# Animatronic triceratops for dinosaur parks

**Who and why**
- Park and exhibition operators need a lifelike triceratops that stands on an imitation rock and comes alive when visitors approach.
- We expect to build 40 a year, each for a named site.

**What it does**
- Six driven motions: neck lift, head turn, jaw, eyelids, tail and breathing.
- Neck lift at least 20°, head turn 35°, jaw 30°.
- The tail curves as it swings. Its tip travels at least 500 mm.
- The flanks swell by at least 25 mm at their fullest.
- A full neck lift takes at most 3 s, a head turn 2 s and a bite 1 s.
- It roars, and starts when a visitor comes near.

**Size and transport**
- Length 4.5 to 5.5 m.
- At most 450 kg, without its supply cabinet.
- It ships in one piece in a 20 ft high-cube container: door 2.34 m wide and 2.58 m high, 5.9 m long inside.

**Site and loads**
- Outdoors in rain, ten hours a day, behind a barrier. No riders.
- Electrics to IP65.
- No open gaps in the skin at moving joints.
- It withstands a 200 N push by hand anywhere.
- A 100 kg service worker can stand on the base.
- It fixes to a concrete floor with M12 anchors.

**Supply and service**
- A separate floor cabinet supplies 48 V and 24 V, and the figure draws at most 950 W. There is no compressed air on site.
- Fuses can be reached with the figure in place.

**Maker**
- A show-figure workshop with metal fabrication, machining, moulding, casting, woodwork, textiles, printing and painting. Specialist subcontractors and catalogue suppliers are within reach.

The designer's answer:

## What the push and the head's weight ask

The neck sets the largest drive. I estimate 39 kg for head and jaw, 0.70 m ahead of the neck's pivot, and 29 kg for the neck at 0.50 m. That is 9.81 × (39 × 0.70 + 29 × 0.50) = 410 N·m. A 200 N hand on the beak, 1.5 m out, adds 300 N·m.

A push at the horn tips, 2.5 m up, tips the figure with 500 N·m. With 350 kg standing on rails 670 mm either side of the middle, 350 × 9.81 × 0.67 = 2,300 N·m resists it. The anchors are a reserve.

## Choosing what bends and what drives

| Question | Chosen | Alternative | Why it loses |
|---|---|---|---|
| Body | Steel skeleton under soft foam | Rigid shell | It cannot bend across a joint, so gaps would show |
| Making the skin | Moulded foam | Carving each figure | 40 equal figures a year repeat the same carving |
| Main drives | Gearmotor, crank and rod | Gearmotor on the pivot | The neck's reducer gives 160 N·m; the neck needs over 400 |
| | | Air cylinders | No compressed air on site |
| Tail | One motor, two follower rods | A motor at each of three joints | Two more 200 W motors take the motor ratings from 932 to 1,332 W |

A crank also limits the travel by itself. The neck's 70 mm crank on a 300 mm lever can swing it only asin(70/300) = 13.5° each way, against the 12.5° used. Head, jaw and tail cranks also end within 3° of their range.

## Carrying a heavy head on a moving neck

The neck turns on a 32 mm shaft with 30 mm seats in two sealed pillow blocks. Two 40 × 40 × 3 tubes run forward to a yoke. There the skull turns on a 25 mm kingpin in two flange bearings.

Two tension springs pull on a 246 mm arm. Each is stretched 104 mm at 2.84 N/mm, so it gives about 295 N. Together they take 2 × 295 × 0.246 = 145 N·m. The motor is left with 410 − 145 + 300 = 565 N·m, against 620 rated. The springs pull harder as the neck lowers and slacken as it rises: 10° up they are stretched only 61 mm and give 84 N·m. That leaves 410 − 84 + 300 = 626 N·m, which the drive bears for the length of a push, with 900 peak. A power-off brake holds the neck.

The same kingpin carries the tail, and that is its worst case. A 200 N push down on the tail's tip, 1.70 m out, and the tail's own 150 N at about 0.63 m give 435 N·m, or 285 MPa in the 25 mm seat. S235 would yield, so it is 42CrMo4, to be ordered quenched and tempered, which yields at about 750 MPa.

| Axis | Range | Crank / lever | Rated at joint |
|---|---|---|---|
| Neck lift | 25° | 70 / 300 mm | 620 N·m |
| Head turn | 40° | 50 / 135 mm | 120 N·m |
| Jaw | 35° | 26 / 80 mm | 20 N·m |
| Tail root | 20° | 29 / 135 mm | 200 N·m |
| Breathing | 8° | 26 / 265 mm | 70 N·m |

One small servo closes both eyelids through two links. The head turns 17° right and 23° left; further left, the frill would close on the shoulder.

## A tail that curves, flanks that breathe

Three tail links of 580, 480 and 640 mm hang behind the hips. A rod from the fixed yoke crosses to the far side of the second link, and another crosses from the first link to the third. Each link therefore turns the same way as the one ahead. Jaw, ribs and the two rear tail links share one hinge: a 30 mm square hub with two bronze bushes in a bent clevis.

A double crank swings two ribs, hinged close under the foam. The lowest slat is 234 mm below its hinge and moves 234 × sin 8° = 33 mm. A foam pad spreads its push over a thin belly hide.

## Skin over the joints

The foam stops short at each joint. A 3.6 mm hide, faced with elastic mesh and silicone, bridges the gap and is glued on both sides. I expect it to stretch by up to about half in the worst combined pose, so it needs a life test. Condensed water leaves through a 10 mm belly drain and slots under the posts.

## Making 40 a year

| Pieces | Material | Process and what it asks |
|---|---|---|
| Base, truss, legs, beams | S235 tube | Sawn and welded; straight lengths, plain mitres |
| Hoops and stringers | S235 rod, 8 mm | Bent in one plane |
| Levers, cranks, motor plates | S235 plate; S355 where loads are higher | Laser-cut; pin holes finished afterwards |
| Kingpins | 42CrMo4 | Turned; preheated before the lever is welded on |
| Body, head, legs, tail, boulder | Self-skinning foam | Moulded; split so that moulds and cores draw |
| Rock and its ledges | Rigid foam, coated | Moulded against a silicone lining, which gives at the grooves |
| Joint hides | Sponge, mesh, silicone | Pressed between cavity and punch |
| Nails, spikes, scutes | Foam | Moulded with a flat glue face |
| Rock boards | 12 mm exterior plywood | Laser-cut, painted |
| Eyes; eyelids and board box | Resin; PA12 | Printed |

Gearmotors, bearings, rod ends, shoulder screws, sensor and speakers are bought.

## Cables through a standing leg

The supply lead, an earth and three servo leads climb the right hind post inside the foam's 118 mm bore. The leads to the head run through welded staples on the truss and hang in a slack loop over the neck's pivot. A sealed box above the belly splits the 24 V rail over three fuses.

## Assembly and later access

All welding and painting come before the foam skins. Ribs, neck, skull and tail follow, and then the bare figure runs for a day. The belly panel goes in next. The rock's middle slides between the posts and takes a ledge on each side. Each lower leg closes round its post in two halves. Flanks, tail, neck and head skins follow, then spikes, nails and scutes.

A belly hatch of about 0.5 × 0.25 m leads to the fuses and the torso's drives. A knife cuts its silicone seam.

## Check against the brief

| Target | Verdict |
|---|---|
| Six motions; lift, turn and jaw angles | Met: 25°, 40° and 35° |
| Tail tip 500 mm, curving | Met: the root alone gives about 580 mm |
| Flank swell 25 mm | Met: 33 mm at the lowest slat |
| 3 s, 2 s, 1 s | To be tested: 1.9, 1.2 and 0.6 s at rated speed, without acceleration |
| Roar, start on approach | To be tested: sensor reach and loudness |
| 4.5 to 5.5 m | Met: 5.0 m as posed, 5.24 m at full stretch |
| Container | Met: about 1.75 m wide; 2.25 m high with neck lowered and head straight |
| 450 kg | To be tested: estimated at 350 kg |
| 48 V, 950 W | Met by a limit: motor ratings total 932 W, but rated currents on both rails together would draw 1,152 W, and the show drives up to five motions at once. The cabinet therefore holds its three servo drives to 13 A together: with 10 W for the neck's brake and 90 W for the speakers, 13 × 48 + 8 × 24 + 10 + 90 = 916 W. How far this slows combined moves is to be tested |
| IP65 electrics | Met by rating for main drives, sensor and sockets; to be tested for the junction box, lid servo and speakers |
| Closed skin at joints | Met at neck, chin, flanks and tail, where the hides' life is to be tested; missed inside the mouth and round the eyelids, where narrow gaps stay open. A folded hide must close the throat and a soft silicone lip each eyelid; their shapes are to be worked out, and their drag on jaw motor and lid servo is to be tested |
| Ten hours a day | To be tested |
| 200 N push | Missed at the jaw tip (80 N·m against 30 peak) and the eyelids (6.5 against 2 peak), and sideways at the frill's rear edge (204 against 180 peak) and the tail tip (580 against 300 peak, as the follower rods make the tip move 2.9 m per radian at the root); neck lift holds it (626 against 900 peak), and so do the ribs (200 × 0.254 = 51 against 70 rated). Slip clutches in the gearmotors of jaw, head and tail, and springs in the lid links, must let them yield up to stops that bear the push. The clutches' room, slip torques and spring forces are to be worked out, and a drive that has slipped needs its zero set anew |
| 100 kg on the base | To be tested on the plywood, which flexes between props up to 735 mm apart, and on the outer rim, up to about 250 mm wide, which has no plywood. Soft foam would give way there, so the rock is rigid foam, and its skirt stands on the floor; gaps under it are packed when the figure is anchored. A foot's 981 N midway over the gap of up to 135 mm between plywood and skirt gives 981 × 135 / 4 = 33,100 N·mm. In a strip 100 mm wide and 40 mm thick that is 1.2 MPa, and rigid foam of 150 kg/m³ bears about 2 MPa. The grooves and the rim over the base socket are thinner, and in the front hollow, about 480 mm left of the middle, the skirt is nearly cut away at the floor; these spots are to be tested first |
| M12 anchors | Met: four 14 mm holes |
| Fuses in place | Met, through the hatch |

Some weak spots I accept. Reaching the drives in neck, head and tail means slitting the skin and gluing it again. The smallest motor plates keep only 1.5 mm between pilot bore and bolt holes, but the rated 7 N·m and the rod's 270 N put only about 120 N on each bolt, or 10 MPa in that 8 mm thick web. One I do not accept: the palate laps over the throat but does not seal it.

The model that follows does not yet have the clutches with their stops, the springs in the lid links, or the seals of throat and eyelids. They hold up its release.

design.py (build123d, millimetres) builds the pieces and their assembly, and ends with product, the parts list, where each made piece names the folder of its shop programs. Part 1 of 4:

FILE: design.py
"""Animatronic triceratops: a welded steel skeleton with six driven motions under a foam skin, on an imitation rock.

Sizes are given with the body along x, the head toward -x and the animal's left at -y; STAGE then turns the whole figure.
"""

import math
import random
from bisect import bisect
from functools import cache
from itertools import accumulate, pairwise

from build123d import *
from build123d.topology.shape_core import SkipClean


# ---------------------------------------------------------------- axes and pose
STAGE = Rot(0, 0, 90)
ROCK_TOP = 160
NECK_PIVOT = (-950, 0, 1200)
HEAD_PIVOT = (-1605, 0, 1405)  # origin of the head's own sizes
HEAD_YAW = 23  # the head looks to its left
JAW_PIVOT = (-400, 0, 110)  # in the head
EYE_AT = (-116, 134, 279)  # in the head
TAIL_PIVOT = (1040, 0, 1220)
TAIL_NAMES = ("root", "middle", "tip")
TAIL_LINKS = (580, 480, 640)
TAIL_YAWS = (-12, -21, -28)
# degrees from the pose as drawn; the jaw is shut at its lower end, and the head turns no further left, where the frill would close on the shoulder
RANGES = {"neck lift": (-15, 10), "head turn": (-40, 0), "jaw": (-29, 6), "blink": (0, 90), "tail wag": (-4, 16), "breathing": (0, 8)}

# ---------------------------------------------------------------- skin
FACET = 24
COARSE = 110  # facets of the hidden rooms
GRAIN = 1.4  # how far single scales stand proud
BODY_WALL, HEAD_WALL, LEG_WALL, TAIL_WALL, ROCK_WALL = 55, 36, 48, 40, 32
# Over every joint the foam stops short, and a thin hide runs on across the gap and stretches: sponge, faced with elastic mesh and silicone.
# Its edges are thickened to a bead and glued to the foam on both sides. The mesh and the coat, which also run over every seam, are not drawn
HIDE, BEAD = 3.6, 7
BODY_FACET = FACET + 6

# x, half width, belly, back, height of the widest line
TRUNK = [
    (-1836, 30, 1255, 1335, 1295), (-1800, 128, 1115, 1480, 1290), (-1720, 203, 1035, 1580, 1285),
    (-1605, 236, 975, 1625, 1270), (-1420, 268, 872, 1640, 1215), (-1180, 300, 752, 1652, 1165),
    (-1000, 314, 680, 1672, 1120), (-790, 330, 625, 1715, 1090), (-550, 362, 598, 1765, 1110),
    (-250, 405, 600, 1825, 1150), (100, 415, 655, 1882, 1210), (450, 380, 750, 1925, 1300),
    (700, 340, 860, 1890, 1350), (950, 290, 965, 1750, 1350), (1135, 252, 1010, 1630, 1320),
]
CHEST_X = -1090  # where the neck's hide is glued to the chest
NECK_END, NECK_SLACK = -1250, 25  # the neck's own foam ends here, and lies so far under its hide
NECK_RINGS, NECK_SWELL = (-1320, -1200, CHEST_X), 34  # the trunk's rings that the neck's hide runs through, and its fullness on the outside of the turn
# where that hide is glued to nape and jowl, from the crest down to the throat, in the head: x, half width, z
NECK_RIM = [(134, 0, 259), (130, 70, 254), (115, 135, 230), (90, 185, 192), (52, 222, 134), (-15, 246, 60), (-75, 250, -30),
            (-138, 236, -120), (-165, 202, -200), (-169, 157, -258), (-172, 106, -303), (-173, 56, -333), (-173, 0, -348)]
NECK_WINDOWS = [((-300, -50), (-300, 1), (70, 300)), ((-60, 62), (-62, 1), (70, 300))]  # about the head pivot, for jaw beam and mast
GUARD_Z, GUARD_X, GUARD_THICK, GUARD_HOLE = 50, 66, 20, 28  # about the head pivot: deck and bulkhead that keep hands out of the neck
# the breathing hide on each flank and the pad that swells it, from the side: x from, x to, z from, z to
BELLY_HIDE, RIB_PAD, LAP = (-325, 125, 790, 1160), (-225, 25, 915, 1055), 25
# side outline of the belly panel, which closes the torso between the legs, and its half width
BELLY_PANEL = [(-902, 500), (-902, 860), (-860, 900), (-480, 900), (-330, 730), (100, 770), (330, 900),
               (420, 1100), (860, 1100), (960, 960), (960, 500)]
BELLY_HALF = 385

# z, centre x, distance from the middle plane, half length, half width
SHOULDER = [
    (690, -595, 440, 228, 172), (790, -645, 405, 290, 188), (900, -715, 355, 290, 180),
    (1040, -750, 300, 262, 160), (1220, -730, 250, 262, 142), (1420, -690, 195, 235, 115), (1580, -640, 130, 120, 60),
]
THIGH = [
    (760, 595, 490, 225, 185), (900, 555, 462, 255, 192), (1080, 525, 425, 295, 203), (1300, 500, 378, 345, 215),
    (1520, 485, 310, 350, 205), (1720, 480, 230, 295, 162), (1850, 475, 165, 185, 98), (1897, 480, 115, 70, 35),
]
LEGS = {
    "left fore": [(ROCK_TOP, -586, 568, 138, 138), (215, -581, 566, 148, 144), (300, -568, 542, 120, 117),
                  (420, -542, 513, 127, 123), (560, -517, 475, 150, 141), (615, -522, 462, 158, 145), *SHOULDER],
    "right fore": [(ROCK_TOP, -965, 570, 135, 138), (225, -960, 565, 146, 145), (340, -920, 545, 135, 128),
                   (460, -838, 524, 180, 142), (580, -752, 498, 196, 150), (690, -695, 450, 215, 168),
                   (790, -675, 410, 268, 185), *SHOULDER[2:]],
    "left hind": [(ROCK_TOP, 800, 560, 158, 152), (225, 810, 556, 155, 148), (330, 852, 545, 126, 120),
                  (440, 835, 536, 150, 130), (590, 715, 515, 200, 162), *THIGH],
}
LEGS["right hind"] = LEGS["left hind"]
SHIN = 210  # depth of the flared room at the top of a lower leg
ELBOW, KNEE = 650, 740  # heights at which the lower legs meet the body
# toes: how many, degrees apart, reach from the foot's middle, radius
FORE_TOES, HIND_TOES = (5, 28, 168, 42), (4, 50, 200, 54)
TOE_SHAPE = [(0.35, 1.15, 1.7), (0.6, 1.12, 1.42), (0.8, 1.0, 1.12), (0.94, 0.86, 0.86), (1, 0.7, 0.7)]  # fractions: of the reach, width, height
TOES_OUT = {"left fore": 18, "right fore": -22, "left hind": 14, "right hind": 14}  # degrees

# distance from the tail pivot, half width, underside, top
TAIL = [(360, 226, 1030, 1540), (635, 191, 1037, 1455), (860, 160, 1044, 1390), (1100, 129, 1062, 1337),
        (1310, 100, 1085, 1295), (1480, 70, 1112, 1256), (1650, 30, 1150, 1208), (1700, 9, 1166, 1184)]
TAIL_SKINS = ((1315, 1540), (1710, 2010), (2125, 2700))  # x from and to of the foam on each link; hides lie between
TAIL_WRINKLES = (1170, 1225, 1280)

# x, underside, four points (half width, height) up the side, top
SKULL = [
    (-826, 205, (5, 210), (8, 228), (8, 255), (5, 280), 292),
    (-803, 170, (20, 180), (34, 225), (28, 290), (15, 335), 352),
    (-750, 120, (46, 135), (76, 205), (60, 310), (32, 392), 424),
    (-680, 70, (80, 90), (120, 170), (88, 320), (48, 436), 478),
    (-590, -15, (105, 25), (154, 150), (114, 320), (64, 462), 516),
    (-490, -108, (112, -45), (174, 140), (126, 310), (70, 455), 515),
    (-400, -190, (135, -105), (188, 90), (134, 285), (74, 425), 475),
    (-300, -270, (165, -170), (218, 30), (142, 260), (88, 390), 432),
    (-200, -335, (185, -215), (246, 0), (158, 245), (112, 380), 418),
    (-100, -390, (185, -250), (254, 10), (176, 240), (138, 375), 412),
    (20, -400, (180, -250), (252, 40), (205, 235), (150, 368), 404),
    (150, -300, (160, -180), (232, 70), (196, 225), (125, 340), 388),
    (260, -100, (100, -30), (160, 110), (140, 220), (85, 305), 345),
]
# room for the neck as the head turns: x, half width, underside, top, height of the widest line
NECK_ROOM = [(-238, 30, -145, -55, -100), (-200, 120, -262, 80, -105), (-120, 196, -360, 175, -110),
             (0, 250, -460, 235, -125), (180, 400, -600, 265, -150), (420, 620, -740, 285, -200)]
THROAT_LINE = [(-400, 112), (-320, -300)]  # where the chin's hide is glued to the head
MOUTH_LINE = [(-900, 212), (-812, 215), (-798, 252), (-760, 276), (-705, 254), (-660, 200), (-632, 160),
              (-610, 142), (-520, 138), (-425, 140), *THROAT_LINE, (-900, -300)]
CHIN_SEAM = (-612, 30)  # where it is glued round the chin: x, upper edge
# and how it runs between: x, underside, three points (half width, height) up the side
CHIN_HIDE = [(-545, -82, (88, -47), (122, 2), (132, 58)), (-480, -124, (102, -62), (134, 8), (141, 84))]
JOWL_LINE = [(-175, -500), (-172, -300), (-165, -200), (-135, -110), (-100, -50), (-60, -20), (0, 90), (90, 230),
             (160, 325), (300, 325), (300, -500)]
BEAK_LINE = [(-900, 166), (-622, 166), (-658, 235), (-678, 330), (-662, 425), (-626, 476), (-636, 600), (-900, 600)]
JAW = [
    (-800, 62, (5, 64), (10, 72), (10, 80), (5, 85), 86),
    (-778, 18, (24, 30), (42, 54), (44, 72), (30, 82), 82),
    (-730, -16, (50, 0), (82, 34), (84, 62), (62, 74), 74),
    (-665, -42, (72, -24), (116, 16), (118, 50), (90, 66), 66),
    (-625, -52, (86, -34), (134, 12), (130, 54), (98, 74), 76),
    (-605, -56, (88, -36), (138, 14), (130, 110), (108, 160), 166),
    (-520, -72, (62, -46), (108, 18), (142, 110), (120, 158), 164),
    (-430, -95, (70, -62), (126, 28), (152, 110), (128, 156), 162),
    (-350, -95, (70, -62), (128, 28), (152, 110), (128, 154), 160),
]
CHIN_LINE = [(-900, 10), (-770, 8), (-700, 20), (-640, 40), (-630, 78), (-630, 160), (-900, 160)]
# socket of the jaw, turned about its hinge: radius, half width
JAW_SOCKET = [(0, 158), (100, 151), (170, 141), (215, 132), (230, 110)]
CHIN_BALL = (230, 152)  # the lower part of that socket: radius, half width
PALATE = [(-802, 12, 200, 272, 235), (-750, 54, 100, 305, 215), (-680, 94, 40, 305, 170), (-620, 88, 40, 290, 165),
          (-580, 66, 60, 262, 165), (-553, 22, 110, 215, 165)]
MOUTH_PLAN = [(-775, 0), (-752, 40), (-700, 80), (-640, 105), (-590, 102), (-548, 70), (-526, 0)]
MOUTH_FLOOR, MOUTH_CORNER, CHEEK_TOP, LINING = 56, -622, 164, 8
TONGUE = [(-752, 14, 60, 72), (-725, 40, 58, 88), (-670, 60, 58, 98), (-625, 60, 58, 101), (-596, 36, 58, 92)]
# rim of the frill at each spike, from the cheek up to the crown, and the root that it spreads from
FRILL_RIM = [(-85, 400, -45), (5, 522, -50), (128, 604, 8), (250, 634, 76), (378, 638, 178), (502, 613, 268),
             (602, 578, 352), (707, 504, 440), (817, 386, 520), (882, 246, 582), (932, 80, 622)]
FRILL_ROOT = [(-190, 205, 20), (-175, 200, 70), (-150, 190, 115), (-120, 180, 160), (-80, 172, 200), (-40, 165, 240),
              (0, 150, 275), (30, 125, 310), (55, 95, 338), (70, 58, 358), (80, 20, 368)]
FRILL_LINING = 14  # covers the ribs from below
# one half of the nape, with slots for two frill ribs
NAPE = [(70, 182), (130, 150), (185, 90), (212, 10), (246, 10), (234, 100), (198, 162), (170, 210), (125, 262), (98, 284), (79, 294), (79, 272), (55, 272), (55, 304),
        (34, 308), (34, 272), (12, 272), (12, 310)]
NAPE_THICK, NAPE_FOOT, NAPE_SLOPE = 20, (0, 0, 90), 57
FRILL_SAG, SCALLOP = 76, 26
FRILL_THICK = (56, 36)  # at the root, at the rim
SPIKE_TIPS = [(-81, 450, -108), (14, 595, -105), (153, 679, -34), (291, 707, 39), (429, 709, 163), (563, 681, 264),
              (667, 644, 357), (773, 564, 458), (888, 431, 552), (952, 276, 618), (1016, 77, 666)]
# x, distance from the middle plane, z, radius
BROW_HORN = [(12, 143, 412, 78), (-8, 156, 490, 72), (-52, 184, 620, 61), (-108, 218, 770, 47),
             (-158, 252, 910, 32), (-184, 276, 1030, 16), (-191, 287, 1098, 4)]
HORN_COLLAR = [(25, 110, 215, 100), (22, 126, 300, 100), (17, 136, 365, 90), (14, 141, 395, 86), (12, 143, 412, 83)]
# z, centre x, half length, half width
NOSE_HORN = [(480, -498, 118, 56), (520, -504, 98, 48), (555, -513, 76, 41), (595, -528, 47, 28), (625, -538, 21, 13), (634, -541, 7, 5)]
NOSE_SLOPE = -0.14  # of the seat that it stands on
SPIKES = {"Large spike": (62, 20, 92), "Small spike": (56, 19, 90)}  # half width, half thickness, height
CHEEK_KNOB = (-200, 0, 36, 30)  # x, z, radius, height
POINTED = [(0, 1), (0.3, 0.8), (0.65, 0.45), (0.92, 0.16), (1, 0.06)]  # fraction of the height, fraction of the size
DOMED = [(0, 1), (0.4, 0.88), (0.72, 0.64), (0.92, 0.36), (1, 0.1)]
EYE_R, PUPIL_D = 30, 17
EYE_BAY = (20, 66)  # room for the lid's works ahead of and behind the eye
STEM, STEM_IN_HORN, STEM_HOLE = (21.3, 2), 380, (25, 130)  # tube in each brow horn, and the diameter and depth of its hole in the brow
BROW_POCKET = ((5, 95), (-152, 1), (305, 350))  # for the brow plate
LEG_BORE, DRAIN = 118, (-420, 10)
HATCH = (-340, 190, 120)  # from, to, half width: the way in to the fuses and the torso's drives
PLUG = (22, 30, 40)  # over each floor anchor: small radius, large radius, height
# rooms for the jaw's frame and its bearings: side outline, half width
JAW_POCKETS = [([(-300, 29), (-690, 27), (-690, 13), (-300, 11)], 40), ([(-300, 260), (-445, 260), (-445, 0), (-300, -4)], 62)]

ROCK = [(-1205, 665), (-1190, 500), (-1220, 330), (-1205, 70), (-1145, -120), (-1188, -380), (-1115, -480),
        (-1170, -625), (-1090, -745), (-1005, -818), (-785, -828), (-460, -848), (-180, -852), (120, -855),
        (360, -838), (470, -812), (600, -892), (900, -865), (1050, -720), (1075, -400), (1085, -50), (1060, 300),
        (1050, 640), (900, 810), (560, 850), (260, 835), (-120, 815), (-515, 815), (-800, 785), (-1040, 760)]
ROCK_STEPS = [(0, 0.985), (30, 1.0), (95, 0.985), (142, 0.945), (163, 0.86), (168, 0.5), (168, 0.04)]  # z, scale
ROCK_ROOM = [(-1130, 640), (-1115, -120), (-1095, -660), (-1060, -722), (-1000, -750), (400, -745), (900, -745), (1000, -700), (1030, -50),
             (1000, 630), (935, 725), (560, 770), (-500, 765), (-1065, 722)]
ROCK_FACET = 62
LEDGE_Y = 470  # the rock's middle goes in between the posts, and a ledge is glued on each side
# z, centre x, centre y, half length, half width
BOULDER = [(130, -755, 5, 310, 400), (190, -750, 5, 258, 338), (255, -745, 5, 246, 324), (315, -750, 8, 260, 346),
           (365, -745, 10, 236, 316), (398, -735, 20, 165, 235), (408, -730, 20, 30, 40)]
BOULDER_ROOM = [(120, -745, 5, 246, 324), (250, -745, 5, 232, 310), (320, -745, 5, 212, 290), (358, -740, 10, 140, 200)]
SOUND_PORT = [(110, 250), (60, 212), (-60, 200), (-180, 212), (-178, 262), (-120, 300), (-20, 286), (50, 288)]  # y, z

# Creases, folds and muscles: half width, height (a groove if negative), and the points that they run through
TRUNK_MARKS = [
    (85, -26, (-1070, -310, 1260), (-1040, -305, 1015), (-950, -280, 860), (-760, -215, 715)),  # ahead of the shoulder
    (80, -22, (75, -385, 1480), (130, -415, 1215), (270, -340, 900)),  # ahead of the thigh
    (70, -14, (-470, -350, 1380), (-480, -370, 1080)),  # behind the shoulder
    (70, 12, (-1000, 0, 1672), (-250, 0, 1825), (450, 0, 1925), (700, 0, 1890), (1050, 0, 1690)),  # backbone
    *((32, -8, (x, -400, 1120), (x + 15, -380, 940), (x + 50, -290, 770)) for x in range(-350, 100, 85)),  # slack for breathing
    (36, -13, (-1147, -140, 782), (-875, -135, 680), (-600, -110, 630)),
    (36, -11, (-1147, -55, 748), (-900, -55, 655)),
    (36, -11, (-1147, -222, 853), (-1055, -240, 835)),
]
NECK_MARKS = [
    *((28, -9, (x - 10, 70 - y, 1590), (x, -y, 1480), (x + 15, -y - 45, 1290), (x + 60, -y - 25, z))
      for x, y, z in ((-1690, 170, 1170), (-1620, 185, 1140), (-1550, 200, 1110), (-1480, 210, 1080), (-1410, 218, 1040), (-1340, 226, 1005), (-1270, 235, 960), (-1200, 242, 930))),
    (34, -16, (-1700, -130, 1085), (-1525, -145, 980), (-1390, -135, 895), (-1180, -140, 795)),  # folds of the throat
    (34, -14, (-1690, -190, 1145), (-1550, -205, 1070), (-1320, -225, 950), (-1240, -205, 880), (-1180, -215, 860)),
    (32, -12, (-1740, -45, 1055), (-1600, -45, 975), (-1365, -55, 850), (-1180, -55, 760)),
    (42, 9, (-1645, -95, 1020), (-1380, -95, 870), (-1180, -98, 775)),
    (42, 9, (-1530, -178, 1020), (-1350, -185, 915), (-1220, -178, 838)),
]
LEG_MARKS = {
    "fore": [
        (36, -13, (-600, -390, 1230), (-645, -420, 1130), (-660, -465, 1030), (-540, -450, 980)),
        (32, -9, (-890, -475, 760), (-790, -545, 725), (-650, -595, 760), (-480, -560, 800)),
        (190, 22, (-820, -480, 930)), (150, 16, (-800, -390, 1250)), (120, 14, (-470, -540, 780)),
    ],
    "hind": [
        (32, -10, (320, -505, 865), (390, -605, 905), (555, -650, 920), (760, -570, 900)),
        (32, -10, (365, -510, 785), (420, -620, 820), (560, -660, 855), (760, -590, 840)),
        (32, -10, (430, -530, 660), (490, -635, 700), (600, -675, 730)),
        (32, -9, (255, -380, 1665), (175, -395, 1485)), (32, -7, (330, -410, 1660), (240, -445, 1470)),
        (260, 18, (430, -560, 1400), (470, -620, 1100)), (80, -14, (720, -520, 1400), (700, -590, 1020)),
    ],
}
LEG_WRINKLES = (275, 335, 395)  # heights of the rings round each ankle
HEAD_MARKS = [
    (30, -15, (-430, -150, 235), (-370, -175, 180), (-330, -200, 110), (-285, -220, 35), (-240, -232, -45), (-170, -245, -70)),
    (75, 16, (-270, -170, 205), (-200, -240, 20)),  # cheek bone
    (150, 24, (-360, -175, -40)),  # jowl
    (34, -14, (-500, -75, -55), (-445, -85, -110), (-355, -115, -170), (-260, -160, -205), (-190, -215, -160)),
    (28, -10, (-470, -25, -115), (-405, -30, -180), (-290, -60, -260), (-170, -80, -330)),
    (55, -22, (-420, -180, 85), (-540, -120, 10)), (45, -12, (-600, -150, 138), (-400, -185, 145)),  # lips
    (48, 20, (-225, -135, 318), (-150, -145, 345), (-75, -165, 338), (-45, -180, 295)),  # brow
    (62, -14, (-130, -160, 277)), (24, -6, (-200, -160, 250), (-130, -180, 215), (-50, -195, 230)),
    (24, -17, (-590, -90, 405)), (95, -10, (-570, -100, 370)), (50, 7, (-590, -90, 405)),  # nostril
    (110, 20, (-70, -235, 110), (-10, -205, 225), (70, -170, 300)),  # where the frill spreads from the face
    (20, -6, (-755, -35, 370), (-705, -48, 420), (-665, -55, 440)),  # groove of the beak
    (20, -7, (-608, -148, 172), (-642, -128, 238), (-662, -92, 330), (-646, -62, 420)),  # where the hide rises behind the beak
]
CHIN_MARKS = [
    (30, -8, (-545, -68, -58), (-490, -78, -84), (-420, -98, -136)), (26, -6, (-520, -24, -96), (-410, -30, -178)),  # folds of the throat
    (22, 8, (-570, -130, 16), (-505, -138, 38), (-430, -160, 40)), (22, 8, (-565, -108, -26), (-495, -124, -12), (-420, -160, -18)),  # ridges behind the mouth
]
JAW_MARKS = [(22, -9, (-610, -132, 72), (-520, -135, 92), (-440, -148, 108)), (22, -8, (-650, -115, 5), (-570, -115, 25), (-490, -125, 55))]
FRILL_MARKS = [
    (36, -9, (120, -315, 265), (305, -395, 315), (555, -450, 415)), (36, -9, (140, -200, 325), (330, -210, 385), (565, -225, 470)),
    (28, -6, (-50, -225, 230), (30, -330, 190)), (90, 10, (420, 0, 420), (620, 0, 490), (850, 0, 610)),
]
ROCK_MARKS = [
    (70, -30, (-1150, 400, 125), (-1130, 75, 135), (-1070, -270, 150), (-1135, -360, 130), (-1185, -365, 55)),
    (70, -30, (-1045, -485, 145), (-1045, -660, 145), (-1095, -735, 40)),
    (75, -34, (-380, -690, 160), (-435, -810, 130), (-445, -840, 20)), (75, -34, (-150, -520, 160), (-195, -695, 160), (-165, -845, 40)),
    (90, -24, (430, -300, 160), (415, -695, 155), (440, -800, 75)), (200, -16, (-900, -800, 130)), (260, -22, (150, -200, 160), (100, 300, 160)),
    (75, -32, (-420, 520, 160), (-480, 800, 110)), (75, -32, (250, 560, 160), (200, 830, 100)), (75, -32, (700, -20, 160), (1070, 60, 110)),
    (150, -22, (-300, -380, 160), (-330, 350, 160)), (130, -20, (-850, -480, 160), (-960, -400, 160)), (170, -22, (80, -620, 160), (250, -560, 160)),
    (170, -22, (620, -200, 160), (850, -220, 160)), (170, -22, (-150, 560, 160), (520, 260, 160)), (110, -24, (-720, 560, 160)),
]
BOULDER_MARKS = [(110, -26, (-900, -210, 375)), (90, -20, (-880, 150, 385)), (70, -18, (-940, -200, 280), (-760, -330, 300)), (100, 16, (-960, 60, 330))]
SCUTE = (30, 21, 17)  # half length, half width, height
# x and z of the bumps on each side
SCUTES = [(-200, 1550), (-400, 1500), (-250, 1400), (-420, 1340), (-50, 1440), (-320, 1240), (-90, 1290), (-690, 1240),
          (-760, 1410), (-890, 1260), (-570, 1620), (-380, 1680), (-180, 1740), (30, 1790), (390, 1690), (550, 1730),
          (600, 1530), (490, 1290), (630, 1200), (500, 1060), (-820, 990), (-730, 890), (-540, 870)]
TAIL_SCUTES = [(1385, 1340), (1450, 1450), (1440, 1240), (1815, 1350), (1850, 1230), (1925, 1290), (2290, 1230)]

# ---------------------------------------------------------------- skeleton and drives, all
# The figure stands behind a barrier and carries no rider: the steel is sized for its own weight and a hand's 200 N. It is S235, but for these:
GRADES = {
    "structural steel S355": ("Left frill rib", "Right frill rib", "Brow plate", "Horn stem", "Yoke back", "Anchor post", "Tail middle lever", "Neck boss", "Turn boss", "Small boss"),
    "alloy steel 42CrMo4": ("Kingpin", "Eye stud"),
}
BASE_TUBE, TRUSS_TUBE, BEAM_TUBE, SKULL_TUBE, LINK_TUBE, TIP_TUBE = (60, 3), (50, 3), (40, 3), (25, 2), (25, 3), (20, 2)  # square: width, wall
POST_TUBE, SOCKET_TUBE, RIB_TUBE, BOW_TUBE = (60, 3.5), (26.9, 2.6), (20, 1.5), (16, 1.5)  # round: diameter, wall
PLATE, THIN, THICK = 8, 4, 12
ROD, SPOKE, ROD_BEND, TUBE_BEND = 8, 10, 20, 50  # rod for hoops and stringers, rod for spokes and slats, bend radii
HOOP_OFF = (ROD + SPOKE) / 2
TRUSS, BEAM, BAR = TRUSS_TUBE[0], BEAM_TUBE[0], SKULL_TUBE[0]

RAIL_X, RAIL_Y, BASE_TOP = (-1040, 915), 670, BASE_TUBE[0]
ROCK_CEILING, SOCKET_X = 120, 560
PLY, PLY_X, PLY_HALF = 12, (-970, 880), 640  # two boards of exterior plywood under the rock, which bear a person
PROP_TOP, PROP_YS, PROP_CAP = ROCK_CEILING - PLY - THIN, (-450, 0, 450), (90, 70)
POST_NOTCH, SPEAKER_BORE = 55, 24  # half width of the notch round a post and its cables; the hole for the speaker's lead
FOOT_Z, FOOT_DRAIN = BASE_TOP + PLATE, 6
ANCHORS, ANCHOR_REACH = ((-900, -1), (-620, 1), (330, -1), (400, 1)), 42  # x and side of each tab, and its hole from the rail
SOCKET_HOLE, SOCKET_BOLTS = 48.5, [(x, y) for x in (-22.25, 22.25) for y in (-22.25, 22.25)]  # box receptacle, MIL-DTL-5015 shell size 32
GLAND_X, SOCKET_STAY, SOCKET_Z = 48, 60, 78

# UCP206 pillow block and UCFL205 flange unit, JIS B 1559: bore, bolt pitch, foot thickness, ring diameter, ring from, ring to
PILLOW, FLANGE, PILLOW_HEIGHT = (30, 121, 17, 40.3, -15.9, 22.2), (25, 99, 16, 33.8, 1.7, 35.8), 42.9
PILLOW_Y, SEAT_PLAY, RING_SCREWS = 140, 0.03, (0, 120)
LONGERON_X, LONGERON_Y = (-1040, 665), 200
DECK = NECK_PIVOT[2] - PILLOW_HEIGHT - PLATE  # top of the longerons
TIES = (-790, -560, -70, 560)
SHOULDER_X, SHOULDER_HALF, HIP_X, HIP_HALF = TIES[1], 305, 640, 515
CAP = 90
POSTS = {
    "left fore": ((-550, -595, FOOT_Z), (SHOULDER_X, -265, DECK - 2 * TRUSS - PLATE)),
    "right fore": ((-1010, 600, FOOT_Z), (SHOULDER_X, 265, DECK - 2 * TRUSS - PLATE)),
    "left hind": ((885, -570, FOOT_Z), (HIP_X, -470, DECK - PLATE)),
    "right hind": ((885, 570, FOOT_Z), (HIP_X, 470, DECK - PLATE)),
}
RUNGS = sorted({foot[0] for foot, _ in POSTS.values()} | {150})

# worm gearmotors by NMRV size: half length, width, pilot, bolt circle, bolt, shaft, key (DIN 6885), key's top, crank's height, motor square, motor length
GEARMOTORS = {63: (72, 106, 80, 95, 8, 25, 8, 15.5, 45, 60, 235), 40: (50, 73, 60, 75, 6, 18, 6, 11.5, 44, 60, 165), 30: (40, 58, 55, 65, 6, 14, 5, 9, 24, 57, 85)}
OUTPUTS = {63: (6.5, 50, 45), 40: (5.5, 40, 32), 30: (5, 30, 26)}  # the output shaft's shoulder and length, and the diameter of the crank's boss on it
# gearmotor, throw; on neck, head, jaw and tail the throw ends the travel within 3 degrees of the range
CRANKS = {"Neck crank": (63, 70), "Turn crank": (40, 50), "Tail crank": (40, 29), "Jaw crank": (30, 26), "Breath crank": (30, 26)}
# rod ends, ISO 12240-4 series K, by bore: head, head's width, ball's width, reach, shank, thread's depth
ROD_ENDS = {12: (32, 12, 16, 50, 18, 22), 8: (24, 9, 12, 36, 13, 16)}
# shoulder screws, ISO 7379 but for the smallest: shoulder, its length, thread, its length, head, its height
PINS = {"Large link pin": (12, 16.2, 10, 16, 18, 9), "Small link pin": (8, 12.2, 6, 11, 13, 5.5), "Hinge pin": (12, 70, 10, 16, 18, 9), "Lid pin": (4, 2.5, 3, 4, 6, 3)}
WASHERS = {12: (10.5, 20, 2), 8: (6.4, 12, 1.6)}  # under the link pins, ISO 7089, 300 HV
PITCH = {3: 0.5, 4: 0.7, 6: 1, 8: 1.25, 10: 1.5, 12: 1.75, 14: 2}
CLEARANCE = {6: 6.6, 8: 9}
HEXAGONS = {6: (10, 4), 8: (13, 5.3), 10: (16, 6.4), 12: (18, 7.5), 14: (21, 8.8)}  # across flats, head's height

# The yoke carries a kingpin in two flange bearings and its gearmotor; the head's stands upright and the tail's hangs
YOKE_GAP, YOKE_BACK, YOKE_HALF = 146, 60, 78
YOKE_MOTOR, YOKE_ANCHOR = (185, 112), (48, -66)
HEAD_YOKE_Z, TAIL_YOKE_Z = 1314, 1330
TURN_LEVER, TURN_TOP = 135, GEARMOTORS[40][8] + THICK
KINGPIN_HEAD, NECK_SHAFT_D, CENTRE_HOLE = 32, 32, 4
KINGPIN_BEVEL = 7  # the lever is welded from above, in this groove, so that no bead comes near the bearing's shoulder
CIRCLIP = (23.9, 1.3, 3)  # DIN 471 25 x 1.2: groove, its width, land. It keeps a kingpin in if the set screws let go
KINGPIN_END = -YOKE_GAP - PLATE - FLANGE[5] - 6
SPINE_X, SPINE_Z = (-600, TAIL_PIVOT[0] - YOKE_BACK - PLATE), TAIL_YOKE_Z + YOKE_GAP - 30
BRACE = 170

NECK_SHAFT, NECK_BEAM_Y, NECK_BEAM_START = 340, 40, 30
CHEEK_Y = NECK_BEAM_Y + BEAM / 2
NECK_LEVER, SPRING_ARM = 300, SPINE_Z - NECK_PIVOT[2]
NECK_MOTOR = (-680, 860)  # x, z
SPRING_BAR, SPRING_Y = (16, 220, 12, 8), 95  # diameter, length, groove's diameter, groove's width
SPRING_WIRE, SPRING_D, SPRING_COILS, SPRING_FREE = 5, 45, 34, 255
SPRING_FITTED = SPINE_X[0] - SPRING_BAR[0] / 2 - NECK_PIVOT[0] + SPRING_BAR[2] + SPRING_WIRE

# The plain hinge of jaw, ribs and tail links: a square hub with two bushes in a bent clevis
CLEVIS, CLEVIS_WIDE, CLEVIS_BACK, CLEVIS_SHEET = 70, 40, 35, 6
HUB, HUB_LONG = 30, 53
BUSH = (12, 16, 15, 22, 2)  # bore, outside, length, flange, its thickness

BROW_Z, FACE_X, FACE_TOP = 306, -185, 362
NOSE_BEAM = ((FACE_X - BAR / 2, 0, 340), (-580, 0, 420))
SOCKET_SPAN = (-165, -80)  # of each horn socket, along the horn from its root
JAW_LEVER, JAW_MOTOR = 80, (-262, 168)
JAW_BOW = (20, 32, 270)  # height, radius, length
EYE_PLATE_X, LID_ARM, LID_HUB = EYE_AT[0] + 60, 16, 44
LID_LINK, STUD_THREAD = 2, 12  # the links' thickness, the length of an eye stud's M6 end
HORN_TOP = EYE_PLATE_X - EYE_AT[0] - LID_HUB - PINS["Lid pin"][1]
EYE_GAZE = 22  # degrees ahead of straight out
LID_COVER = (36, 140)  # degrees above the line of sight that an open lid covers
SERVO, SERVO_OFF, SERVO_BOLTS = (40, 20, 28), 10, [(x, y) for x in (-24, 24) for y in (-5, 5)]  # standard servo case
RIB_FANS, RIB_SUNK = (8, 22, 37, 52), 3  # frill ribs: degrees from the middle, and how far their middle line lies in the frill
RIM_FANS = ((0, 865), (15, 835), (30, 786), (45, 712), (56, 640))  # corners of the rim that ties them: degrees, reach
RIM_FOOT, RIM_SLOPE = -73, 36.5  # the rim's plane: its height on the kingpin, degrees

TAIL_HEIGHTS = (TAIL_PIVOT[2], 1212, 1195)  # of the three beams
TAIL_LEVERS, TAIL_LUG, TIP_BEAM = (95, 60), (-75, -52), 390
TAIL_ROD_RISE = 26  # top of the middle link's lever above its hinge
TIE_RODS, TIE_THREAD = {"Tail root rod": 16, "Tail middle rod": 12}, 32  # too long for threaded rod: the bar that each is turned from
RIB_HINGE = (-130, 300, DECK + BEAM / 2)  # close under the foam, so that the pad below swings straight out
RIB_LEVER, RIB_WIDE, SLAT, SLAT_HEIGHTS = 265, 26, 230, (1035, 985, 935)
SLAT_Y = RIB_HINGE[1] + (RIB_WIDE + SPOKE) / 2

BODY_HOOPS = (-835, -480, -240, 20, 280, 480, 800)
OPEN_HOOPS = (2, 3)  # these end above the breathing ribs
NECK_HOOPS, SNOUT_HOOPS = (-1440, -1505, -1310), (-320, -480)
TAIL_HOOPS = ((0, 330), (0, 460), (1, 230), (1, 380), (2, 250))  # link, distance along it
STRINGERS = {"side": "ABCDEFG", "back": "ABCDEFG", "chest": "AB", "belly": "EFG"}  # the hoops that each ties; none crosses the hatch
STRINGER_Y, STRINGER_Z = 60, 1420
BOARD, BOARD_HOLES = (110, 70, 1.6), [(x, y) for x in (-50, 50) for y in (-30, 30)]
TRAY_AT, TRAY, EARTH_AT = (150, 0), 170, (0, 140)
BOX, BOX_WALL, BOX_EARS = (126, 116, 38), 3, [(-75, 0), (75, 0)]  # hangs under the tray, with its lid toward the hatch
LID_BOLTS = [(x, y) for x in (-72, 72) for y in (-40, 40)]
GASKET, GASKET_SET = (6, 3), 2  # width and thickness of the sponge rubber; its thickness with the lid down on its lugs
BOARD_Z, GLAND_Z = 11, 17
STAPLE, STAPLE_WIRE, STAPLE_BEND = (28, 54), (5, 0), 10  # welded wire loops that the loom runs through
LOOM_Y, LOOM_X = 90, -1170
RISERS = {-2: 4, -1: 8, 0: 11, 1: 9, 2: 9}  # the cables that climb the right hind post: lane, diameter
COLLAR_Z, COLLAR_THICK = 320, 20  # split foam collars that close the legs' bores
SENSOR_AT, SPEAKER_AT, ROCK_SPEAKER_AT = (-1310, 875), (585, 1410), (-790, 25)
SPEAKER_HOLE = (-690, 70)
SPEAKER, ROCK_SPEAKER = (170, 170, 190), (130, 400, 135)  # depth, width, height


BOLTS = {"Bearing bolt": (14, 45), "Bolt M8": (8, 20), "Bolt M6": (6, 16)}
TERMINALS = {"Supply": (0, 29), "Lids": (-32, -29), "Jaw": (-2, -29), "Breathing": (28, -29)}
# ---------------------------------------------------------------- carving
def plus(a, b, k=1):
    return tuple(u + k * v for u, v in zip(a, b))


def mix(a, b, t):
    return tuple(u + t * (v - u) for u, v in zip(a, b))


def dot(a, b):
    return sum(u * v for u, v in zip(a, b))


def cross(a, b):
    return (a[1] * b[2] - a[2] * b[1], a[2] * b[0] - a[0] * b[2], a[0] * b[1] - a[1] * b[0])


def unit(a):
    size = math.hypot(*a)
    return tuple(u / size for u in a)


def polar(radius, degrees):
    return (radius * math.cos(math.radians(degrees)), radius * math.sin(math.radians(degrees)))


def other_side(p):
    return (p[0], -p[1], p[2])


def smooth(points, closed=False, steps=12):
    """A fair curve through the points, as steps points for each span."""
    run = [points[-1], *points, *points[:2]] if closed else list(points)
    spans = [math.dist(a, b) for a, b in pairwise(run)]
    rates = [unit(plus(b, a, -1)) for a, b in pairwise(run)]
    slopes = [rates[0], *(mix(a, b, g / (g + h)) for (a, b), (g, h) in zip(pairwise(rates), pairwise(spans))), rates[-1]]
    curve = []
    for k in range(closed, len(spans) - closed):
        for t in (i / steps for i in range(steps)):
            ease, out, back = t * t * (3 - 2 * t), t * (1 - t) ** 2 * spans[k], t * t * (t - 1) * spans[k]
            curve.append(tuple(a + ease * (b - a) + out * p + back * q for a, b, p, q in zip(run[k], run[k + 1], slopes[k], slopes[k + 1])))
    return curve + [tuple(run[-1 - closed])]


def between(points, places, place):
    k = min(bisect(places, place), len(places) - 1)
    return mix(points[k - 1], points[k], (place - places[k - 1]) / (places[k] - places[k - 1]))


def spaced(curve, pitch, staggered=False, measure=math.dist):
    """Points at an even pitch along a curve, with both its ends."""
    run = [0, *accumulate(measure(a, b) for a, b in pairwise(curve))]
    count = max(round(run[-1] / pitch), 4)
    stops = [run[-1] * (i - staggered / 2) / count for i in range(1, count + staggered)]
    return [curve[0], *(between(curve, run, s) for s in stops), curve[-1]]


def stitched(a, b):
    """The triangles between two rows of points."""
    i, j, facets = 0, 0, []
    while i < len(a) - 1 or j < len(b) - 1:
        if j == len(b) - 1 or i < len(a) - 1 and math.dist(a[i + 1], b[j]) < math.dist(a[i], b[j + 1]):
            facets.append((a[i], a[i + 1], b[j]))
            i += 1
        else:
            facets.append((a[i], b[j + 1], b[j]))
            j += 1
    return facets


def relief(point, normal, marks):
    """Where the marks move a point of the surface; a groove also draws its flanks together."""
    moved = point
    for width, height, path, middle, reach in marks:
        if math.dist(point, middle) > reach:
            continue
        ways = []
        for a, b in pairwise(path):
            along = plus(b, a, -1)
            t = min(max(dot(plus(point, a, -1), along) / (dot(along, along) or 1), 0), 1)
            ways.append(plus(mix(a, b, t), point, -1))
        way = min(ways, key=lambda w: dot(w, w))
        depth = dot(way, normal)
        aside = plus(way, normal, -depth)
        near = 1 - math.hypot(*aside, max(abs(depth) - 30, 0)) / width
        if near > 0:
            bell = near * near * (3 - 2 * near)
            moved = plus(plus(moved, normal, height * bell), aside, 0.55 * bell * (height < 0 and width < 40))
    return moved


def ring_of(row):
    return list(zip(row[::3], row[1::3], row[2::3]))


def rings_of(net, facet, span=None):
    """Rings through a net, a facet's height apart; span (axis, from, to) keeps only those that lie between two places."""
    rows = smooth([sum(r, ()) for r in net])
    if span:
        places = [sum(row[span[0]::3]) / len(net[0]) for row in rows]
        stops = [max(span[1], places[0]), *(s for s in places[1:-1] if span[1] + 1 < s < span[2] - 1), min(span[2], places[-1])]
        rows = [between(rows, places, s) for s in stops]
    return [ring_of(row) for row in spaced(rows, 0.9 * facet, measure=lambda a, b: sum(map(math.dist, ring_of(a), ring_of(b))) / len(net[0]))]


def normals_of(facets, outward=1):
    normals = {}
    for a, b, c in facets:
        for p in (a, b, c):
            normals[p] = plus(normals.get(p, (0, 0, 0)), cross(plus(b, a, -1), plus(c, a, -1)), outward)
    return {p: unit(normal) for p, normal in normals.items()}


def with_reach(marks):
    return [(w, h, path * 2 if len(path) == 1 else path, m, max(math.dist(p, m) for p in path) + w + 30)
            for w, h, *path in marks for m in [mix(path[0], path[-1], 0.5)]]


def facets_of(net, facet=FACET, marks=(), sink=0, grain=0, back=1, span=None):
    """The closed, faceted surface through a net of rings. Each ring is two arcs, split at its first and middle point.
    sink moves the surface inward; back makes the second arc's facets larger, or with 0 leaves a half, flat on y = 0."""
    rings, fronts, backs = rings_of(net, facet, span), [], []
    for k, ring in enumerate(rings):
        curve = smooth(ring, closed=True, steps=6)
        middle, staggered = len(curve) // 2, k % 2 == 1 and k < len(rings) - 1
        fronts.append(spaced(curve[:middle + 1], facet, staggered))
        backs.append(spaced(curve[middle:], facet * back, staggered) if back else [curve[middle], curve[0]])
    front, rear = ([f for a, b in pairwise(arcs) for f in stitched(a, b)] for arcs in (fronts, backs))
    lids = []
    for a, b in ((fronts[0][::-1], backs[0]), (fronts[-1], backs[-1][::-1])):
        if back == 1:
            lids += stitched(a + b[-2::-1], [mix(a[len(a) // 2], b[len(b) // 2], 0.5)])
        else:
            lids += [(a[0], a[1], b[1]), *stitched(a[1:-1], b[1:-1]), (a[-2], a[-1], b[-2])] if back else stitched(a[1:], a[:1])
    outward = 1 if sum(dot(a, cross(b, c)) for a, b, c in front + rear + lids) > 0 else -1
    ends = {p: unit(cross(plus(a[len(a) // 2], a[0], -1), plus(a[-1], a[0], -1)))
            for a, b in ((fronts[0], backs[0]), (fronts[-1], backs[-1])) for p in a + b}
    scatter, marks, moved = random.Random(1), with_reach(marks), {}
    for p, normal in normals_of(front + rear * bool(back), outward).items():
        q = plus(relief(p, normal, marks), normal, scatter.uniform(-grain, grain) * (p not in ends) - sink)
        if p in ends:
            q = plus(q, ends[p], -dot(plus(q, p, -1), ends[p]))
        moved[p] = q if back else (q[0], 0 if abs(p[1]) < 1e-6 else min(q[1], p[1] / 2), q[2])
    return [[moved.get(p, p) for p in f[::outward]] for f in front + rear + lids]


def hide_rows(rings, facet, count):
    """The rows of points on each of a hide's panels, from the top down the left side; the end rows meet the body's facets point for point."""
    panels = [[] for _ in range(count)]
    for k, ring in enumerate(rings):
        curve, at_end = smooth(ring, closed=True, steps=6), k in (0, len(rings) - 1)
        seams, half = curve[::len(curve) // count][1:-1], len(curve) // 2
        if at_end:
            curve = spaced(curve[:half + 1], BODY_FACET)[:-1] + spaced(curve[half:], BODY_FACET)
        stops = [0, *(curve.index(min(curve, key=lambda p: math.dist(p, seam))) for seam in seams), len(curve)]
        for rows, (a, b) in zip(panels, pairwise(stops)):
            rows.append(curve[a:b + 1] if at_end else spaced(curve[a:b + 1], facet, k % 2 == 1))
    return panels


def hide_faces(panels, marks=(), beads=(0, -1), grain=0):
    """For each point in the rows of a hide's panels: where it lies on the wrinkled outside, and on the inside."""
    facets = [f for rows in panels for a, b in pairwise(rows) for f in stitched(a, b)]
    thick = {p for rows in panels for k in beads for p in rows[k]}
    ends = {p: unit(cross(plus(a[len(a) // 2], a[0], -1), plus(a[-1], a[0], -1))) for rows in panels for a in (rows[0], rows[-1]) for p in a}

    def level_with(p, q):
        return plus(q, ends[p], -dot(plus(q, p, -1), ends[p])) if p in ends else q

    scatter, marks = random.Random(1), with_reach(marks)
    outside = {p: level_with(p, plus(relief(p, n, marks), n, scatter.uniform(-grain, grain) * (p not in ends))) for p, n in normals_of(facets).items()}
    normals = normals_of([[outside[p] for p in f] for f in facets])
    return {p: (q, level_with(p, plus(q, normals[q], -BEAD if p in thick else -HIDE))) for p, q in outside.items()}


def hide(rows, faces):
    """The thin solid between the two faces of a panel."""
    facets = [f for a, b in pairwise(rows) for f in stitched(a, b)]
    edges = dict.fromkeys(edge for a, b, c in facets for edge in ((a, b), (b, c), (c, a)))
    rim = [f for a, b in edges if (b, a) not in edges for f in ((faces[b][0], *faces[a]), (faces[a][1], *faces[b][::-1]))]
    return solid_of([[faces[p][0] for p in f] for f in facets] + [[faces[p][1] for p in f[::-1]] for f in facets] + rim)


def solid_of(facets):
    return Solid(Shell([Face(Wire.make_polygon(f)) for f in facets]))


def carved(net, facet=COARSE, **how):
    return solid_of(facets_of(net, facet, **how))


def skinned(rings):
    """The solid straight through convex rings of as many points each."""
    walls = [f for a, b in pairwise(rings) for i in range(len(a)) for f in ((a[i - 1], a[i], b[i]), (a[i - 1], b[i], b[i - 1]))]
    return solid_of(walls + stitched(rings[0][:0:-1], rings[0][:1]) + stitched(rings[-1][1:], rings[-1][:1]))


def ball(centre, radius, half, axis, count=40, rows=16):
    """A faceted ball about the y (1) or z (2) axis: half is its half length along that axis."""
    rings = [[(*polar(radius * r, 360 * i / count + 2), half * h) for i in range(count)]
             for r, h in (polar(1, 170 * k / rows - 85) for k in range(rows + 1))]
    return skinned([[plus(centre, p if axis == 2 else (p[0], p[2], p[1])) for p in ring] for ring in rings])


def slab(outline, half=1000, plane=Plane.XZ):
    """An outline drawn on a plane, and run out to both sides."""
    with BuildPart() as part:
        with BuildSketch(plane):
            Polygon(*outline, align=None)
        extrude(amount=half, both=True)
    return part.part


def block(x, y, z):
    return Solid.make_box(x[1] - x[0], y[1] - y[0], z[1] - z[0], Plane((x[0], y[0], z[0])))


def shaped(body, *more, within=(), less=()):
    """Bodies joined, trimmed to others and hollowed by others; crumbs that fall off are left out."""
    def largest(result):
        solids = result.solids()
        return solids[0] if len(solids) == 1 else max(solids, key=lambda solid: solid.volume)

    with SkipClean():
        if more:
            body = largest(body.fuse(*more))
        for other in within:
            body = largest(body.cut(block(FAR, FAR, FAR).cut(other)))
        if less:
            body = largest(body.cut(*less))
    return body


def mirrored(body):
    return body.mirror(Plane.XZ)


def landing(facets, start, way):
    """Where a line from start first meets a faceted surface, and the surface's normal there."""
    hits = []
    for facet in facets:
        a, b, c = (plus(p, start, -1) for p in facet)
        sides = [dot(cross(p, q), way) for p, q in ((a, b), (b, c), (c, a))]
        if min(sides) >= 0 < max(sides) or max(sides) <= 0 > min(sides):
            normal = unit(cross(plus(b, a, -1), plus(c, a, -1)))
            hits.append((dot(a, normal) / dot(way, normal), normal))
    reach, normal = min(hit for hit in hits if hit[0] > 0)
    return plus(start, way, reach), normal


def upright(x, half, low, high, widest=None, full=2.2):
    """A ring across x, from the top down the left side."""
    widest = (low + high) / 2 if widest is None else widest
    turns = [[math.copysign(abs(round(v, 9)) ** (2 / full), v) for v in polar(1, a)] for a in range(0, 360, 30)]
    return [(x, -half * s, widest + c * (high - widest if c > 0 else widest - low)) for c, s in turns]


def level(z, x, y, half_length, half_width):
    return [(x + half_length * c, y + half_width * s, z) for c, s in (polar(1, a) for a in range(0, 360, 30))]


def profiled(x, low, *rest):
    """A ring across x through a row's points, the same on both sides."""
    *side, high = rest
    return [(x, 0, high), *((x, -y, z) for y, z in side[::-1]), (x, 0, low), *((x, y, z) for y, z in side)]


def both_sides(marks):
    return [*marks, *((w, h, *map(other_side, path)) for w, h, *path in marks if any(p[1] for p in path))]


# ---------------------------------------------------------------- the animal's surfaces
FAR = (-4000, 4000)


def side_of(name):
    return -1 if "left" in name.lower() else 1


def trunk_net():
    return [upright(*row) for row in TRUNK]


@cache
def trunk_facets(part):
    if part == "room":
        return facets_of(trunk_net(), COARSE - 20, sink=BODY_WALL, span=(0, TRUNK[1][0] + 20, TRUNK[-1][0] - BODY_WALL))
    if part == "neck":
        return facets_of(trunk_net(), 2 * FACET, sink=NECK_SLACK, back=0, span=(0, TRUNK[1][0] - 5, NECK_END))
    return facets_of(trunk_net(), BODY_FACET, TRUNK_MARKS, grain=GRAIN, back=0, span=(0, CHEST_X, FAR[1]))


def leg_net(leg):
    return [level(z, x, side_of(leg) * y, a, b) for z, x, y, a, b in LEGS[leg]]


@cache
def leg_facets(leg, upper):
    net, joint = leg_net(leg), leg_joint(leg)
    if upper:
        return facets_of(net, BODY_FACET, both_sides(LEG_MARKS[leg[-4:]]), grain=GRAIN, span=(2, joint, FAR[1]))
    rows = [leg_row(leg, z) for z in LEG_WRINKLES]
    rings = [(24, -4, *level(z, x, side_of(leg) * y, a, b)) for z, x, y, a, b in rows]
    return facets_of(net, FACET + 2, both_sides(LEG_MARKS[leg[-4:]]) + rings, grain=GRAIN, span=(2, FAR[0], joint))


def leg_row(leg, z):
    return between(LEGS[leg], [row[0] for row in LEGS[leg]], z)


def leg_joint(leg):
    return ELBOW if "fore" in leg else KNEE


def toes(leg):
    """Each toe's foot, heading, reach and radius."""
    count, apart, reach, radius = FORE_TOES if "fore" in leg else HIND_TOES
    z, x, y = LEGS[leg][0][:3]
    return [((x, side_of(leg) * y, z), (*polar(1, 180 - side_of(leg) * (TOES_OUT[leg] + apart * (k - (count - 1) / 2))), 0), reach, radius) for k in range(count)]


def toe(foot, way, reach, radius):
    across, net = (-way[1], way[0], 0), []
    for out, size, rise in TOE_SHAPE:
        centre = plus(plus(foot, way, out * reach), (0, 0, 1), rise * radius)
        net.append([plus(plus(centre, across, size * radius * s), (0, 0, 1), (rise * radius - 2) * c) for c, s in (polar(1, a) for a in range(0, 360, 45))])
    return carved(net, FACET - 4)


def tail_line(s):
    """The place and heading of the tail at a distance s from its pivot."""
    at = TAIL_PIVOT[:2]
    for length, yaw in zip(TAIL_LINKS, TAIL_YAWS):
        if s <= length:
            return plus(at, polar(s, yaw)), yaw
        at, s = plus(at, polar(length, yaw)), s - length


def tail_ring(s, *row):
    at, yaw = tail_line(s)
    return [(*plus(at, polar(y, yaw + 90)), z) for _, y, z in upright(0, *row)]


def tail_net():
    return [upright(*TRUNK[-1]), *(tail_ring(*row) for row in TAIL)]


@cache
def tail_facets(k=None):
    """The skin of tail link k, or the room inside all three."""
    net = tail_net()
    if k is None:
        return facets_of(net[:-2], COARSE - 40, sink=TAIL_WALL, span=(0, TRUNK[-1][0] + 20, FAR[1]))
    return facets_of(net, BODY_FACET, grain=GRAIN, span=(0, *TAIL_SKINS[k]))


@cache
def head_facets(part):
    net = [profiled(*row) for row in SKULL]
    if part == "room":
        return facets_of(net, COARSE - 50, [m for m in both_sides(HEAD_MARKS) if m[0] > 50], sink=HEAD_WALL, span=(0, SKULL[4][0], FAR[1]))
    if part == "beak":
        return facets_of(net, FACET - 6, both_sides(HEAD_MARKS[-1:]), sink=-2, span=(0, FAR[0], SKULL[4][0]))
    return facets_of(net, FACET - 7, HEAD_MARKS, grain=0.7 * GRAIN, back=0, span=(0, SKULL[3][0] - 20, SKULL[-2][0]))


@cache
def jaw_facets():
    return facets_of([profiled(*row) for row in JAW], FACET - 4, both_sides(JAW_MARKS), grain=GRAIN / 2)


def frill_ring(t):
    """The frill's upper and lower arc at a fraction t of the way from root to rim."""
    right = [plus(mix(a, b, t), (0, 0, -1), FRILL_SAG * 4 * t * (1 - t) * (k / 10 - 0.15)) for k, (a, b) in enumerate(zip(FRILL_ROOT, FRILL_RIM))]
    arc = [plus(right[0], plus(right[0], right[1], -1), 0.4), *right]
    arc += [other_side(p) for p in arc[::-1]]
    spans = [plus(b, a, -1) for a, b in zip(FRILL_ROOT, FRILL_RIM)]
    spans = [spans[0], *spans, *map(other_side, spans[::-1]), other_side(spans[0])]
    half = (FRILL_THICK[0] + t * (FRILL_THICK[1] - FRILL_THICK[0])) / 2
    ups = [unit(cross(plus(arc[min(k + 1, len(arc) - 1)], arc[max(k - 1, 0)], -1), span)) for k, span in enumerate(spans)]
    upper, lower = ([plus(p, up, way * half) for p, up in zip(arc[1:-1], ups[1:-1])] for way in (1, -1))
    return [arc[0], *upper, arc[-1], *lower[::-1]]


@cache
def frill_facets():
    net = [frill_ring(k / 4) for k in range(5)]
    ribs = [(60, 7, mix(net[2][k], net[3][k], 0.5), net[3][k], net[4][k]) for k in range(1, 2 * len(FRILL_RIM) + 1)]
    facets = facets_of(net, FACET - 2, ribs + both_sides(FRILL_MARKS), grain=GRAIN, back=3)
    moved = {p: scalloped(p) for p in {p for f in facets for p in f}}
    return [[moved[p] for p in f] for f in facets]


def scalloped(p):
    """Draws the frill's rim in between the spikes."""
    rim = [*FRILL_RIM, other_side(FRILL_RIM[-1])]
    for a, b, root in zip(rim, rim[1:], FRILL_ROOT):
        a, b, root = (other_side(q) if p[1] < 0 else q for q in (a, b, root))
        inward, off = unit(plus(root, mix(a, b, 0.5), -1)), plus(p, mix(a, b, 0.5), -1)
        aside = dot(off, plus(b, a, -1)) / math.dist(a, b) ** 2
        if abs(aside) < 0.5 and math.hypot(*off) < 160:
            return plus(p, inward, SCALLOP * math.cos(math.pi * aside) ** 2 * (1 - math.hypot(*off) / 160))
    return p

def horn_net(rows, side):
    return [level(z, x, side * y, r * 1.08, r * 0.95) for x, y, z, r in rows]


@cache
def rock_facets():
    """The rock is planed flat where it would rise above the soles."""
    net = [[(x * scale, y * scale, z) for x, y in ROCK] for z, scale in ROCK_STEPS]
    return [[(x, y, min(z, ROCK_TOP)) for x, y, z in f] for f in facets_of(net, ROCK_FACET, ROCK_MARKS, grain=4 * GRAIN)]


# ---------------------------------------------------------------- skin pieces
def leg_room(leg):
    """The rings of the room round a leg's post: a bore through foot and ankle that flares toward the leg above."""
    joint, (_, x, y, a, b), turns = leg_joint(leg), leg_row(leg, leg_joint(leg) - 50), [polar(1, t) for t in range(0, 360, 15)]
    rings = [[plus(post_at(leg, z), (c, s, 0), LEG_BORE / 2 + draft) for c, s in turns] for z, draft in ((ROCK_TOP - 10, 0), (joint - SHIN, 3), (joint + 10, 5))]
    flare = [(x + 0.66 * a * c, side_of(leg) * y + 0.66 * b * s, joint + 10) for c, s in turns]
    return [*rings[:2], [max(pair, key=lambda p: dot(p, way)) for way, *pair in zip(turns, rings[2], flare)]]


def leg_pocket(leg):
    """The hollow of a shoulder or thigh, open toward the middle plane."""
    rows = [leg_row(leg, leg_joint(leg) - 10), *(row for row in LEGS[leg][:-2] if row[0] > leg_joint(leg) + 60)]
    return skinned([[(x + 0.68 * a + 8, side_of(leg) * 120, z),
                     *((x + 0.68 * a * c, side_of(leg) * (y + (b - LEG_WALL) * s ** 0.7), z) for c, s in (polar(1, t) for t in range(0, 181, 18))),
                     (x - 0.68 * a - 8, side_of(leg) * 120, z)] for z, x, y, a, b in rows])


@cache
def body_side(side):
    """One side of the torso with its shoulder and thigh."""
    x, half, low, high, widest = TRUNK[-1]
    tail_way = skinned([smooth(upright(end, half - BODY_WALL, low + BODY_WALL, high - BODY_WALL, widest), closed=True, steps=2)[:-1] for end in (x - 2 * BODY_WALL, x + BODY_WALL)])
    return shaped(trunk_side(side), *(solid_of(leg_facets(leg, True)) for leg in LEGS if side in leg), less=[trunk_room(), tail_way])


@cache
def trunk_room():
    return solid_of(trunk_facets("room"))


def window(x0, x1, z0, z1, inset=0, corner=40):
    """An opening across the body, with its corners cut off."""
    x0, x1, z0, z1 = x0 + inset, x1 - inset, z0 + inset, z1 - inset
    return slab([(x0 + corner, z0), (x1 - corner, z0), (x1, z0 + corner), (x1, z1 - corner), (x1 - corner, z1), (x0 + corner, z1), (x0, z1 - corner), (x0, z0 + corner)])


def on_side(side, left_piece):
    return left_piece if side == "left" else mirrored(left_piece)


@cache
def belly_rebate():
    """All that lies outside the inner face of the left belly hide."""
    under_hide = Pos(0, *polar(HIDE + 0.4, 20)) * trunk_side("left")
    return shaped(window(*BELLY_HIDE), less=[under_hide, block(FAR, (-LONGERON_Y, FAR[1]), FAR)])


def flank(side):
    """The belly hide laps into a rebate round the window in which the rib pad moves."""
    shell = shaped(body_side(side), less=[slab(BELLY_PANEL, BELLY_HALF), window(*BELLY_HIDE, LAP), *(leg_pocket(leg) for leg in LEGS if side in leg)])
    return shaped(shell, less=[on_side(side, belly_rebate())])


@cache
def trunk_side(side):
    return solid_of(trunk_facets("torso")) if side == "left" else mirrored(trunk_side("left"))


def make_left_flank():
    return flank("left")


def make_right_flank():
    return flank("right")


@cache
def make_left_belly_hide():
    return shaped(trunk_side("left"), within=[belly_rebate()])


def make_right_belly_hide():
    return mirrored(make_left_belly_hide())


@cache
def make_left_rib_pad():
    """Spreads the slats' push over the belly hide; they are bedded 2 mm in its flat back."""
    return shaped(window(*RIB_PAD, corner=15), less=[belly_rebate(), block(FAR, (2 - SLAT_Y - SPOKE / 2, FAR[1]), FAR)])


def make_right_rib_pad():
    return mirrored(make_left_rib_pad())


@cache
def belly():
    drain = skinned([level(z, DRAIN[0], 3, DRAIN[1] / 2, DRAIN[1] / 2) for z in (500, 800)])
    rooms = [carved(leg_net(leg), COARSE - 20, sink=LEG_WALL, span=(2, leg_joint(leg) - 10, LEGS[leg][-3][0])) for leg in LEGS]
    return shaped(*(shaped(body_side(side), within=[slab(BELLY_PANEL, BELLY_HALF)]) for side in ("left", "right")), less=[drain, *rooms])


def hatch_seat():
    """Wider outside than in, so that the hatch comes away downward once its seam is cut."""
    front, rear, half = HATCH
    corners = [(rear - 40, half - 40), (front + 40, half - 40), (front + 40, 40 - half), (rear - 40, 40 - half)]
    return skinned([[(*plus(corner, polar(radius, 90 * k + a)), z) for k, corner in enumerate(corners) for a in (0, 30, 60, 90)] for z, radius in ((580, 65), (860, 25))])


def make_belly_panel():
    return shaped(belly(), less=[hatch_seat()])


def make_belly_hatch():
    return shaped(belly(), within=[hatch_seat()])


@cache
def lower_leg(leg):
    return shaped(solid_of(leg_facets(leg, False)), *(toe(*t) for t in toes(leg)), less=[skinned(leg_room(leg))])


def leg_seam(leg):
    """The plane along a post in which the two halves of its lower leg are glued together; its normal points back."""
    foot, top = POSTS[leg]
    return Plane(foot, (0, 1, 0), cross((0, 1, 0), plus(top, foot, -1))).offset(3)


@cache
def leg_half(leg, front):
    return shaped(lower_leg(leg), less=[leg_seam(leg).location * block(FAR, FAR, (0, FAR[1]) if front else (FAR[0], 0))])


def make_left_foreleg():
    return leg_half("left fore", True)


def make_left_fore_calf():
    return leg_half("left fore", False)


def make_right_foreleg():
    return leg_half("right fore", True)


def make_right_fore_calf():
    return leg_half("right fore", False)


def make_left_hind_leg():
    return leg_half("left hind", True)


def make_left_hind_calf():
    return leg_half("left hind", False)


def make_right_hind_leg():
    return mirrored(make_left_hind_leg())


def make_right_hind_calf():
    return mirrored(make_left_hind_calf())


@cache
def neck_hide_panels():
    """Left side, throat and right side, from a little inside the head's rim back to the chest."""
    rim = [tuple((HEAD * Pos(p)).position) for p in (*map(other_side, NECK_RIM), *NECK_RIM[-2:0:-1])]
    trunk = [smooth(rings_of(trunk_net(), COARSE, (0, x, 0))[0], closed=True, steps=2)[:-1] for x in NECK_RINGS]
    longest = max(map(math.dist, rim, trunk[0]))
    full = [plus(mix(p, q, 0.3), (0, 1, -0.3), NECK_SWELL * (math.dist(p, q) / longest) ** 4) for p, q in zip(rim, trunk[0])]
    net = [[mix(p, q, -0.1) for p, q in zip(rim, trunk[0])], rim, full, *trunk]
    panels = hide_rows(rings_of(net, FACET - 5), FACET - 4, 3)
    return panels, hide_faces(panels, both_sides(NECK_MARKS + TRUNK_MARKS), (0, 1, 2, -1), GRAIN / 2)


def neck_hide(k):
    panels, faces = neck_hide_panels()
    head = slab([*JOWL_LINE[:-2], (-600, JOWL_LINE[-3][1]), (-600, JOWL_LINE[0][1])])
    return shaped(shaped(hide(panels[k], faces), less=[HEAD * head]), less=[HEAD * nape_place() * make_nape()])


def make_neck_hide_panel_a():
    return neck_hide(0)


def make_neck_hide_panel_b():
    return neck_hide(1)


def make_neck_hide_panel_c():
    return neck_hide(2)
